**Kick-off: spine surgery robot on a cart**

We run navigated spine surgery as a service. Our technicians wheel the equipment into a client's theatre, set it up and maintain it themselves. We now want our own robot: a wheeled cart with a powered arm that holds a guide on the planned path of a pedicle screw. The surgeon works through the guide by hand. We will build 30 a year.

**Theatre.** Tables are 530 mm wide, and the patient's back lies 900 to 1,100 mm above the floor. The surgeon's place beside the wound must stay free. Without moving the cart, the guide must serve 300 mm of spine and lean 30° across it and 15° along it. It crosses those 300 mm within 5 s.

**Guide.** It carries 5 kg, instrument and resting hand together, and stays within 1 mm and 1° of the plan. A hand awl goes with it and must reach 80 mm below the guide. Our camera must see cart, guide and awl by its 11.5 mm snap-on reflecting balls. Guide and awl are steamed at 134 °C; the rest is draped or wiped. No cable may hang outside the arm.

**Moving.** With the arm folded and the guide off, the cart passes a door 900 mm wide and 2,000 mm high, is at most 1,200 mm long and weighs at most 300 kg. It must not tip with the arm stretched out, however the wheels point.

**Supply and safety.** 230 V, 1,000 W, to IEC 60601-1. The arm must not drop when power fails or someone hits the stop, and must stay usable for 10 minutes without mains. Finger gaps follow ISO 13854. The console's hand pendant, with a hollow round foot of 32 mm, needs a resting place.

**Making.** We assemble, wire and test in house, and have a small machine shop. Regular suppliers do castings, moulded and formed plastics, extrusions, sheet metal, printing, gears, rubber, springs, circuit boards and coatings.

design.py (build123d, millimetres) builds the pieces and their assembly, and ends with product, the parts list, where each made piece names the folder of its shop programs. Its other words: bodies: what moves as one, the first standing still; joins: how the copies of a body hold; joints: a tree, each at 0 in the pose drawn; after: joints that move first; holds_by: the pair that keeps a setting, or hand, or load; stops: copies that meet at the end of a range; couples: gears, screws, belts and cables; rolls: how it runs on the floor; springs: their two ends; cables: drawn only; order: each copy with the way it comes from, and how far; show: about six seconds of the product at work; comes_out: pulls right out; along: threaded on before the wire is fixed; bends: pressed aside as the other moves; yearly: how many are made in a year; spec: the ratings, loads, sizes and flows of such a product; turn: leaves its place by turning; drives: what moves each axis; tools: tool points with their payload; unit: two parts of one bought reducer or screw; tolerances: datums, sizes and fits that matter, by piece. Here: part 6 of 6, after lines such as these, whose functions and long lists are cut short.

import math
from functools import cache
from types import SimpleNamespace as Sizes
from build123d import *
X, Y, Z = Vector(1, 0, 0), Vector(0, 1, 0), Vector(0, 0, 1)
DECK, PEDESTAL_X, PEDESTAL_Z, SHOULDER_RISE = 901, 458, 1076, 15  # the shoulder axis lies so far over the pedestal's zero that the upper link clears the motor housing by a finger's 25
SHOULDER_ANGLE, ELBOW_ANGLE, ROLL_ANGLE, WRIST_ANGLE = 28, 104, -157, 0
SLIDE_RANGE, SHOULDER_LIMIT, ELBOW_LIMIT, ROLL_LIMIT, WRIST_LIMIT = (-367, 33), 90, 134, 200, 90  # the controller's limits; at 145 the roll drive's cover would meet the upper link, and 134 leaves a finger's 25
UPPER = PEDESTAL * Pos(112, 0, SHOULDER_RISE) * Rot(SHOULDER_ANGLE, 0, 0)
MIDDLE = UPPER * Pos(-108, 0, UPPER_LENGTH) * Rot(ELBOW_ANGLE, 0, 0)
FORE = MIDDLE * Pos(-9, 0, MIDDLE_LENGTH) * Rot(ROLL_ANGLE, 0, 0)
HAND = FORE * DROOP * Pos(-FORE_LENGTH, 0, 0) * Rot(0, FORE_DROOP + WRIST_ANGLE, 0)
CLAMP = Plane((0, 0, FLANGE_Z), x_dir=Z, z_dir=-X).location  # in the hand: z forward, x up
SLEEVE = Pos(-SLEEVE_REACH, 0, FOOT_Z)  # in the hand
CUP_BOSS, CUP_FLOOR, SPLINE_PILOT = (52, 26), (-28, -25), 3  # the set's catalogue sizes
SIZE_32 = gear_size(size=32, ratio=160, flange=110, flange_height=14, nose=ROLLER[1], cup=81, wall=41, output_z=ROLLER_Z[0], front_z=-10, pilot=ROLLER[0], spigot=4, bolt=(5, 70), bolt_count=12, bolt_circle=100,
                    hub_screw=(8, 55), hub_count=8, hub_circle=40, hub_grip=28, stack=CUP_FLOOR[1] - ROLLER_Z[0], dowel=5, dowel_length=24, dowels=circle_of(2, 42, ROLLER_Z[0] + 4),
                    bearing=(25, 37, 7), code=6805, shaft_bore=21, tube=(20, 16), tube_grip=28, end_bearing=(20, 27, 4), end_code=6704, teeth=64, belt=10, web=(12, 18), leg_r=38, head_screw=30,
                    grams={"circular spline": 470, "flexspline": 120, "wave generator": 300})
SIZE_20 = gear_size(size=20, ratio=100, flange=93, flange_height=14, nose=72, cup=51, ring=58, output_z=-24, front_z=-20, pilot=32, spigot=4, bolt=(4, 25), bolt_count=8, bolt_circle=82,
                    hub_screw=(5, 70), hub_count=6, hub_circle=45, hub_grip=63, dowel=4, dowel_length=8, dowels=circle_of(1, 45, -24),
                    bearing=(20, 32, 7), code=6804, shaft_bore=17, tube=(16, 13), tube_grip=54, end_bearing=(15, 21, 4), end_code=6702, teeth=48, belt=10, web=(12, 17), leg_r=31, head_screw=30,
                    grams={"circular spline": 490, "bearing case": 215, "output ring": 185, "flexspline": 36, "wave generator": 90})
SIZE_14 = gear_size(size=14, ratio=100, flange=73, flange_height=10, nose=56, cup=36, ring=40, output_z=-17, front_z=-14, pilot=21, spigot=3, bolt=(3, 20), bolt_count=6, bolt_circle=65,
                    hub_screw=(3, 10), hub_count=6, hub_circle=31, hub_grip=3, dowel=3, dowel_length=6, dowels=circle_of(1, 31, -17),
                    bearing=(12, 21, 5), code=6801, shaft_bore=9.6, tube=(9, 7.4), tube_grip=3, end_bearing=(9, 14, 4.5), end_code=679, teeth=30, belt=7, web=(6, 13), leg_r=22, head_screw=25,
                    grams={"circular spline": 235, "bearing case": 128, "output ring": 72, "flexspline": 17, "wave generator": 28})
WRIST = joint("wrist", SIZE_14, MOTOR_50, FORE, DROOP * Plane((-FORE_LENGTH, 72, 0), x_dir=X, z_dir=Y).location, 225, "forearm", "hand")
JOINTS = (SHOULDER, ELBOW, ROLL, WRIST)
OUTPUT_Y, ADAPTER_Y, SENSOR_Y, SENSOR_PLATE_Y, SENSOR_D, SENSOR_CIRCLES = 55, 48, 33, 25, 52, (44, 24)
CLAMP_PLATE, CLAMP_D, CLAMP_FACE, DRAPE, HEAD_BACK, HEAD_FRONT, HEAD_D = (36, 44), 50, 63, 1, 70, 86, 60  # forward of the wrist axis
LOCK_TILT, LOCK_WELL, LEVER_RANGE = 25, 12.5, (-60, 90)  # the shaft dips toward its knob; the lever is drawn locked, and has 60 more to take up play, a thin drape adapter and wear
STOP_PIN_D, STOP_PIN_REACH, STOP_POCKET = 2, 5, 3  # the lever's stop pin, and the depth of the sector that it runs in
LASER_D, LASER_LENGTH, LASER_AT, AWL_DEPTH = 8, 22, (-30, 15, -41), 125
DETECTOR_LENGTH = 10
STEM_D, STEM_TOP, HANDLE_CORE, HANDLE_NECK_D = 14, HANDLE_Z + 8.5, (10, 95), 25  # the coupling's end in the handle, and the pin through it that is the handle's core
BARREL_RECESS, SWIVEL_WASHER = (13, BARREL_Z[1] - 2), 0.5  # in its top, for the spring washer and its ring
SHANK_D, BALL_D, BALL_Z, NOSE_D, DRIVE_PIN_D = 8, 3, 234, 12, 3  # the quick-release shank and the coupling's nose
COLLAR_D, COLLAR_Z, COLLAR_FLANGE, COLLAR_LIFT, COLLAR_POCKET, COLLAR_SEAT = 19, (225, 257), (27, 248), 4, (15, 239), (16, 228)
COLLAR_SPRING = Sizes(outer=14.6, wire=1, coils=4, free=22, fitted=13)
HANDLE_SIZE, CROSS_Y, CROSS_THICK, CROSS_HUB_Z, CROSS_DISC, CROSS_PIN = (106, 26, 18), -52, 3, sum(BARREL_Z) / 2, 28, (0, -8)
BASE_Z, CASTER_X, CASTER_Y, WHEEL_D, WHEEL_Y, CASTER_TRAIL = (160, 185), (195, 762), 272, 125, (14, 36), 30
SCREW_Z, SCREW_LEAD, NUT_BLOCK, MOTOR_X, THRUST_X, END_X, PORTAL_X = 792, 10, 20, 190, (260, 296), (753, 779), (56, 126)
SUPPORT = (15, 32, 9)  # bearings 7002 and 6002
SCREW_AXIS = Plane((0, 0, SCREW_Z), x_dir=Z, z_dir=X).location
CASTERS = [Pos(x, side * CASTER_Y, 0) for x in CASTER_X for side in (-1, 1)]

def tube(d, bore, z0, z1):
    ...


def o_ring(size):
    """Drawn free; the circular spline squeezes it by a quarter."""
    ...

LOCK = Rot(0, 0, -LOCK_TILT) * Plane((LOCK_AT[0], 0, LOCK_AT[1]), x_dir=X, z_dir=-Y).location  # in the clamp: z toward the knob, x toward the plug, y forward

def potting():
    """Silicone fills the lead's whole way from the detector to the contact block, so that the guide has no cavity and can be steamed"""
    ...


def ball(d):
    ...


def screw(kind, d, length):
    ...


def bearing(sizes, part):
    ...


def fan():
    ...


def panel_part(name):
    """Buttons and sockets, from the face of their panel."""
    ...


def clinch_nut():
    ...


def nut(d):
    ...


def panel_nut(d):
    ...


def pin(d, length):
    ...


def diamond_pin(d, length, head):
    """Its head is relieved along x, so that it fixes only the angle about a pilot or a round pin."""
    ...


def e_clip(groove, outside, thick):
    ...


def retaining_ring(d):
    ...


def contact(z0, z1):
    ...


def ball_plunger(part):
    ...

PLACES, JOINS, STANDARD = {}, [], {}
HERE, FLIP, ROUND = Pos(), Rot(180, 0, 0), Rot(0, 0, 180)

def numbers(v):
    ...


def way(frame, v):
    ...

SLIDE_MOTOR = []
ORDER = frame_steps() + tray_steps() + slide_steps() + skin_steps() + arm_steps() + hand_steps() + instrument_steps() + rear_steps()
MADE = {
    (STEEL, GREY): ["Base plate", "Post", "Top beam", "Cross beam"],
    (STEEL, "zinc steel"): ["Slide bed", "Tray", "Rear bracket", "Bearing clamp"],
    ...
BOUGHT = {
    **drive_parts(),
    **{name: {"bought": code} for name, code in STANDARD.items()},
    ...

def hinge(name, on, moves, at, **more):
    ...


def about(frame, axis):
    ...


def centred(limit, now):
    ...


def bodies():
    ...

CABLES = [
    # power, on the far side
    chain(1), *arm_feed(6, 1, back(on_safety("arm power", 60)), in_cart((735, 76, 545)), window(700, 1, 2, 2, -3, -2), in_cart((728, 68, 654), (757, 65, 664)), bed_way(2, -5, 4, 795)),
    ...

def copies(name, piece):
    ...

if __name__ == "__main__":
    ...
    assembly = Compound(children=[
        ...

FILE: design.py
        *copies("Line laser", tube(LASER_D, 0, 0, LASER_LENGTH)),  # Line laser
        *copies("Cable bush 12", tube(11.9, 10, 0, SENSOR_Y - SENSOR_PLATE_Y)),  # Cable bush 12
        *copies("Wave washer", tube(9, 5.3, 0, 0.5)),  # Wave washer
        *copies("Washer M3", tube(7, 3.2, 0, 0.5)),  # Washer M3
        *copies("Stop pin", tube(STOP_PIN_D, 0.8, 0, 6)),  # Stop pin
        *copies("Tool detector", tube(4.4, 0, 0.5, DETECTOR_LENGTH + 0.5)),  # Tool detector
        *copies("Plunger body", ball_plunger("body")),  # Plunger body
        *copies("Plunger ball", ball_plunger("ball")),  # Plunger ball
        *copies("Guide contact", contact(CLAMP_FACE + DRAPE, HEAD_BACK)),  # Guide contact
        *copies("Potting", potting()),  # Potting
        *copies("Swivel washer", tube(12.5, 8.2, 0, SWIVEL_WASHER)),  # Swivel washer
        *copies("Retaining ring 8", retaining_ring(SHANK_D)),  # Retaining ring 8
        *copies("Retaining ring 12", retaining_ring(NOSE_D)),  # Retaining ring 12
        *copies("Mains inlet", panel_part("Mains inlet")),  # Mains inlet
        *copies("Network socket", panel_part("Network socket")),  # Network socket
        *copies("Panel nut M24", panel_nut(24)),  # Panel nut M24
        *copies("Pedal socket", panel_part("Pedal socket")),  # Pedal socket
        *copies("Earth stud", panel_part("Earth stud")),  # Earth stud
        *copies("Panel nut M8", panel_nut(8)),  # Panel nut M8
        *copies("Fan", fan()),  # Fan
        *copies("Bearing 6002 inner ring", bearing(SUPPORT, "inner")),  # Bearing 6002 inner ring
        *copies("Bearing 6002 outer ring", bearing(SUPPORT, "outer")),  # Bearing 6002 outer ring
        *copies("Bearing 679 inner ring", bearing(SIZE_14.end_bearing, "inner")),  # Bearing 679 inner ring
        *copies("Bearing 679 outer ring", bearing(SIZE_14.end_bearing, "outer")),  # Bearing 679 outer ring
        *copies("Bearing 6702 inner ring", bearing(SIZE_20.end_bearing, "inner")),  # Bearing 6702 inner ring
        *copies("Bearing 6702 outer ring", bearing(SIZE_20.end_bearing, "outer")),  # Bearing 6702 outer ring
        *copies("Bearing 6704 inner ring", bearing(SIZE_32.end_bearing, "inner")),  # Bearing 6704 inner ring
        *copies("Bearing 6704 outer ring", bearing(SIZE_32.end_bearing, "outer")),  # Bearing 6704 outer ring
        *copies("Bearing 6801 inner ring", bearing(SIZE_14.bearing, "inner")),  # Bearing 6801 inner ring
        *copies("Bearing 6801 outer ring", bearing(SIZE_14.bearing, "outer")),  # Bearing 6801 outer ring
        *copies("Bearing 6804 inner ring", bearing(SIZE_20.bearing, "inner")),  # Bearing 6804 inner ring
        *copies("Bearing 6804 outer ring", bearing(SIZE_20.bearing, "outer")),  # Bearing 6804 outer ring
        *copies("Bearing 6805 inner ring", bearing(SIZE_32.bearing, "inner")),  # Bearing 6805 inner ring
        *copies("Bearing 6805 outer ring", bearing(SIZE_32.bearing, "outer")),  # Bearing 6805 outer ring
        *copies("Button screw M3x5", screw("ISO7380", 3, 5)),  # Button screw M3x5
        *copies("Button screw M3x8", screw("ISO7380", 3, 8)),  # Button screw M3x8
        *copies("Button screw M3x12", screw("ISO7380", 3, 12)),  # Button screw M3x12
        *copies("Button screw M4x8", screw("ISO7380", 4, 8)),  # Button screw M4x8
        *copies("Button screw M4x10", screw("ISO7380", 4, 10)),  # Button screw M4x10
        *copies("Button screw M5x50", screw("ISO7380", 5, 50)),  # Button screw M5x50
        *copies("Cap screw M3x6", screw("ISO4762", 3, 6)),  # Cap screw M3x6
        *copies("Cap screw M3x8", screw("ISO4762", 3, 8)),  # Cap screw M3x8
        *copies("Cap screw M3x10", screw("ISO4762", 3, 10)),  # Cap screw M3x10
        *copies("Cap screw M3x12", screw("ISO4762", 3, 12)),  # Cap screw M3x12
        *copies("Cap screw M3x16", screw("ISO4762", 3, 16)),  # Cap screw M3x16
        *copies("Cap screw M3x20", screw("ISO4762", 3, 20)),  # Cap screw M3x20
        *copies("Cap screw M3x25", screw("ISO4762", 3, 25)),  # Cap screw M3x25
        *copies("Cap screw M3x30", screw("ISO4762", 3, 30)),  # Cap screw M3x30
        *copies("Cap screw M3x35", screw("ISO4762", 3, 35)),  # Cap screw M3x35
        *copies("Cap screw M4x6", screw("ISO4762", 4, 6)),  # Cap screw M4x6
        *copies("Cap screw M4x8", screw("ISO4762", 4, 8)),  # Cap screw M4x8
        *copies("Cap screw M4x10", screw("ISO4762", 4, 10)),  # Cap screw M4x10
        *copies("Cap screw M4x12", screw("ISO4762", 4, 12)),  # Cap screw M4x12
        *copies("Cap screw M4x16", screw("ISO4762", 4, 16)),  # Cap screw M4x16
        *copies("Cap screw M4x25", screw("ISO4762", 4, 25)),  # Cap screw M4x25
        *copies("Cap screw M4x35", screw("ISO4762", 4, 35)),  # Cap screw M4x35
        *copies("Cap screw M4x40", screw("ISO4762", 4, 40)),  # Cap screw M4x40
        *copies("Cap screw M5x12", screw("ISO4762", 5, 12)),  # Cap screw M5x12
        *copies("Cap screw M5x16", screw("ISO4762", 5, 16)),  # Cap screw M5x16
        *copies("Cap screw M5x20", screw("ISO4762", 5, 20)),  # Cap screw M5x20
        *copies("Cap screw M5x25", screw("ISO4762", 5, 25)),  # Cap screw M5x25
        *copies("Cap screw M5x30", screw("ISO4762", 5, 30)),  # Cap screw M5x30
        *copies("Cap screw M5x50", screw("ISO4762", 5, 50)),  # Cap screw M5x50
        *copies("Cap screw M5x70", screw("ISO4762", 5, 70)),  # Cap screw M5x70
        *copies("Cap screw M6x20", screw("ISO4762", 6, 20)),  # Cap screw M6x20
        *copies("Cap screw M6x30", screw("ISO4762", 6, 30)),  # Cap screw M6x30
        *copies("Cap screw M6x35", screw("ISO4762", 6, 35)),  # Cap screw M6x35
        *copies("Cap screw M6x65", screw("ISO4762", 6, 65)),  # Cap screw M6x65
        *copies("Cap screw M8x35", screw("ISO4762", 8, 35)),  # Cap screw M8x35
        *copies("Cap screw M8x55", screw("ISO4762", 8, 55)),  # Cap screw M8x55
        *copies("Cap screw M8x100", screw("ISO4762", 8, 100)),  # Cap screw M8x100
        *copies("Cap screw M12x45", screw("ISO4762", 12, 45)),  # Cap screw M12x45
        *copies("Countersunk screw M3x10", screw("ISO10642", 3, 10)),  # Countersunk screw M3x10
        *copies("Countersunk screw M5x16", screw("ISO10642", 5, 16)),  # Countersunk screw M5x16
        *copies("Diamond pin 3x6", diamond_pin(3, 6, 3)),  # Diamond pin 3x6
        *copies("Diamond pin 4x8", diamond_pin(4, 8, 4)),  # Diamond pin 4x8
        *copies("Diamond pin 5x24", diamond_pin(5, 24, SIZE_32.dowels[0].position.Z - SIZE_32.dowel + SIZE_32.dowel_length - CUP_FLOOR[0])),  # Diamond pin 5x24
        *copies("Dowel 3x8", pin(3, 8)),  # Dowel 3x8
        *copies("Dowel 3x14", pin(3, 14)),  # Dowel 3x14
        *copies("Dowel 4x8", pin(4, 8)),  # Dowel 4x8
        *copies("Dowel 5x10", pin(5, 10)),  # Dowel 5x10
        *copies("Dowel 5x16", pin(5, 16)),  # Dowel 5x16
        *copies("Dowel 6x16", pin(6, 16)),  # Dowel 6x16
        *copies("Dowel 10x95", pin(*HANDLE_CORE)),  # Dowel 10x95
        *copies("E-clip", e_clip(4, 9, 0.7)),  # E-clip
        *copies("Ball 3", ball(BALL_D)),  # Ball 3
        *copies("Clinch nut M6", clinch_nut()),  # Clinch nut M6
        *copies("O-ring 87x2", o_ring(32)),  # O-ring 87x2
        *copies("O-ring 69x2", o_ring(20)),  # O-ring 69x2
        *copies("O-ring 52x2", o_ring(14)),  # O-ring 52x2
        *copies("Insert M3x6", tube(4, 3, -6, 0)),  # Insert M3x6
        *copies("Insert M4x8", tube(5, 4, -8, 0)),  # Insert M4x8
        *copies("Nut M3", nut(3)),  # Nut M3
        *copies("Nut M4", nut(4)),  # Nut M4
        *copies("Set screw M3x4", screw("ISO4026", 3, 4)),  # Set screw M3x4
        *copies("Set screw M4x6", screw("ISO4026", 4, 6)),  # Set screw M4x6
        *copies("Stud M3x8", tube(3, 0, 0, 8)),  # Stud M3x8
        *copies("Stud M4x10", tube(4, 0, 0, 10)),  # Stud M4x10
    ])

product = {
    "name": "Spine surgery robot on a cart",
    "yearly": 30,
    "pieces": {**{name: {"folder": name.lower().replace(" ", "_"), "material": material, "finish": finish} for (material, finish), names in MADE.items() for name in names}, **BOUGHT},
    "bodies": bodies(),
    "joins": JOINS,
    "joints": [
        {"name": "slide", "type": "slide", "on": "cart", "moves": "carriage", "at": [PEDESTAL_X, 0, SCREW_Z], "axis": [1, 0, 0], "range": list(SLIDE_RANGE)},
        hinge("shoulder", "carriage", "upper link", about(UPPER, X), range=centred(SHOULDER_LIMIT, SHOULDER_ANGLE)),
        hinge("elbow", "upper link", "middle link", about(MIDDLE, X), range=centred(ELBOW_LIMIT, ELBOW_ANGLE)),
        hinge("forearm roll", "middle link", "forearm", about(FORE, X), range=centred(ROLL_LIMIT, ROLL_ANGLE)),
        hinge("wrist", "forearm", "hand", about(HAND, Y), range=centred(WRIST_LIMIT, WRIST_ANGLE)),
        hinge("slide screw", "cart", "slide screw", SCREW_AXIS * Pos(0, 0, THRUST_X[0] + SUPPORT[2])),
        *[hinge(f"{j.name} input", j.on, f"{j.name} input", j.at) for j in JOINTS],
        *[hinge(f"{j.name} motor", j.on, f"{j.name} motor", j.at * j.motor_at) for j in JOINTS],
        hinge("clamp lever", "hand", "clamp lever", HAND * CLAMP * LOCK * FLIP, range=list(LEVER_RANGE), holds_by=["Wave washer-1", "Fixed clamp-1"]),
        {"name": "guide release", "type": "slide", "on": "hand", "moves": "guide", "at": numbers((HAND * CLAMP * Pos(0, 0, CLAMP_FACE)).position), "axis": [round(c, 6) for c in way(HAND, -X)], "range": [0, 25],
         "after": {"clamp lever": LEVER_RANGE[1]}, "comes_out": True, "holds_by": ["Clamp lever-1", "Removable clamp-1"]},
        {**hinge("instrument", "guide", "instrument", HAND * SLEEVE), "type": "turn-slide", "range": {"slide": [0, 140], "turn": [-180, 180]}, "comes_out": True},
        hinge("tracker", "instrument", "tracker", HAND * SLEEVE * Pos(0, 0, CROSS_HUB_Z), holds_by=["Swivel washer-1", "Tracker barrel-1"]),
        {**hinge("handle release", "instrument", "collar", HAND * SLEEVE * Pos(0, 0, BALL_Z)), "type": "slide", "range": [0, COLLAR_LIFT]},
        *[hinge(f"caster {k + 1}", "cart", f"caster {k + 1}", at * Pos(0, 0, BASE_Z[0] - 30)) for k, at in enumerate(CASTERS)],
        *[hinge(f"wheel {k + 1}", f"caster {k + 1}", f"wheel {k + 1}", about(at * Pos(-CASTER_TRAIL, 0, WHEEL_D / 2), Y)) for k, at in enumerate(CASTERS)],
    ],
    "stops": [{"joint": "handle release", "at": 0, "between": ["Coupling collar-1", f"Retaining ring {NOSE_D}-1"]}, {"joint": "handle release", "at": COLLAR_LIFT, "between": ["Coupling collar-1", "Handle coupling-1"]},
              *[{"joint": "clamp lever", "at": end, "between": ["Stop pin-1", "Fixed clamp-1"]} for end in LEVER_RANGE]],
    "springs": [{"copy": "Collar spring-1", "from": ["collar", numbers((HAND * SLEEVE * Pos(0, 0, COLLAR_POCKET[1])).position)],
                 "to": ["instrument", numbers((HAND * SLEEVE * Pos(0, 0, COLLAR_POCKET[1] + COLLAR_SPRING.fitted)).position)]}],
    "bends": [[f"Slot lip-{k}", f"{name}-{k}"] for k in (1, 2) for name in ("Side plate", "Leg cover")],
    "couples": [
        {"follows": "slide screw", "drive": "slide", "ratio": -360 / SCREW_LEAD, "between": ["Ball screw-1", "Ball nut-1"], "unit": True},
        *[{"follows": f"{j.name} input", "drive": j.name, "ratio": -j.gear.ratio * round(way(j.at, Z).dot(way(HAND, Y) if j is WRIST else X)), "between": [j.generator, j.flexspline], "unit": True} for j in JOINTS],
        *[{"follows": f"{j.name} motor", "drive": f"{j.name} input", "between": [j.pinion, j.pulley], "belt": j.belt} for j in JOINTS],
    ],
    "drives": [
        {"joint": "slide", "by": SLIDE_MOTOR[:2], "rated": 700, "peak": 2100, "speed": 100, "brake": True},
        *[{"joint": j.name, "by": j.motor_parts[:2], "rated": rated, "peak": peak, "speed": speed, "brake": True}
          for j, (rated, peak, speed) in zip(JOINTS, ((178, 484, 30), (140, 420, 30), (45, 107, 30), (12, 36, 45)))],
    ],
    "tools": [{"on": "Guide sleeve-1", "at": numbers((HAND * SLEEVE).position), "payload_kg": 5}],
    "rolls": {"along": [1, 0, 0], "wheels": [[f"wheel {k + 1}", f"Caster wheels-{k + 1}"] for k in range(len(CASTERS))]},
    "cables": CABLES,
    # The dowel holes of these pairs are reamed through both pieces at assembly.
    "tolerances": {"together": [["Size 32 output ring", "Size 32 cup plate"], *[["Slide bed", name] for name in ("Thrust block", "Slide motor mount", "End block")]]},
    "order": ORDER,
    "show": [
        {"move": {"instrument.slide": 110}, "seconds": 0.6},
        {"move": {"slide": -220, "shoulder": -22, "elbow": -24, "forearm roll": 60, "wrist": 25}, "seconds": 1.8},
        {"move": {"slide": -120, "shoulder": 14, "elbow": -14, "forearm roll": 10, "wrist": -15}, "seconds": 1.6},
        {"move": {"instrument.slide": 0, "instrument.turn": -90, "tracker": 90}, "seconds": 0.8},
        {"move": {"instrument.slide": 110, "instrument.turn": 0, "tracker": 0}, "seconds": 0.6},
        {"move": {"slide": 0, "shoulder": 0, "elbow": 0, "forearm roll": 0, "wrist": 0}, "seconds": 1.4},
        {"move": {"instrument.slide": 0}, "seconds": 0.6},
    ],
    "spec": {"grams": 266000, "volts": 230, "watts": 1000},
}
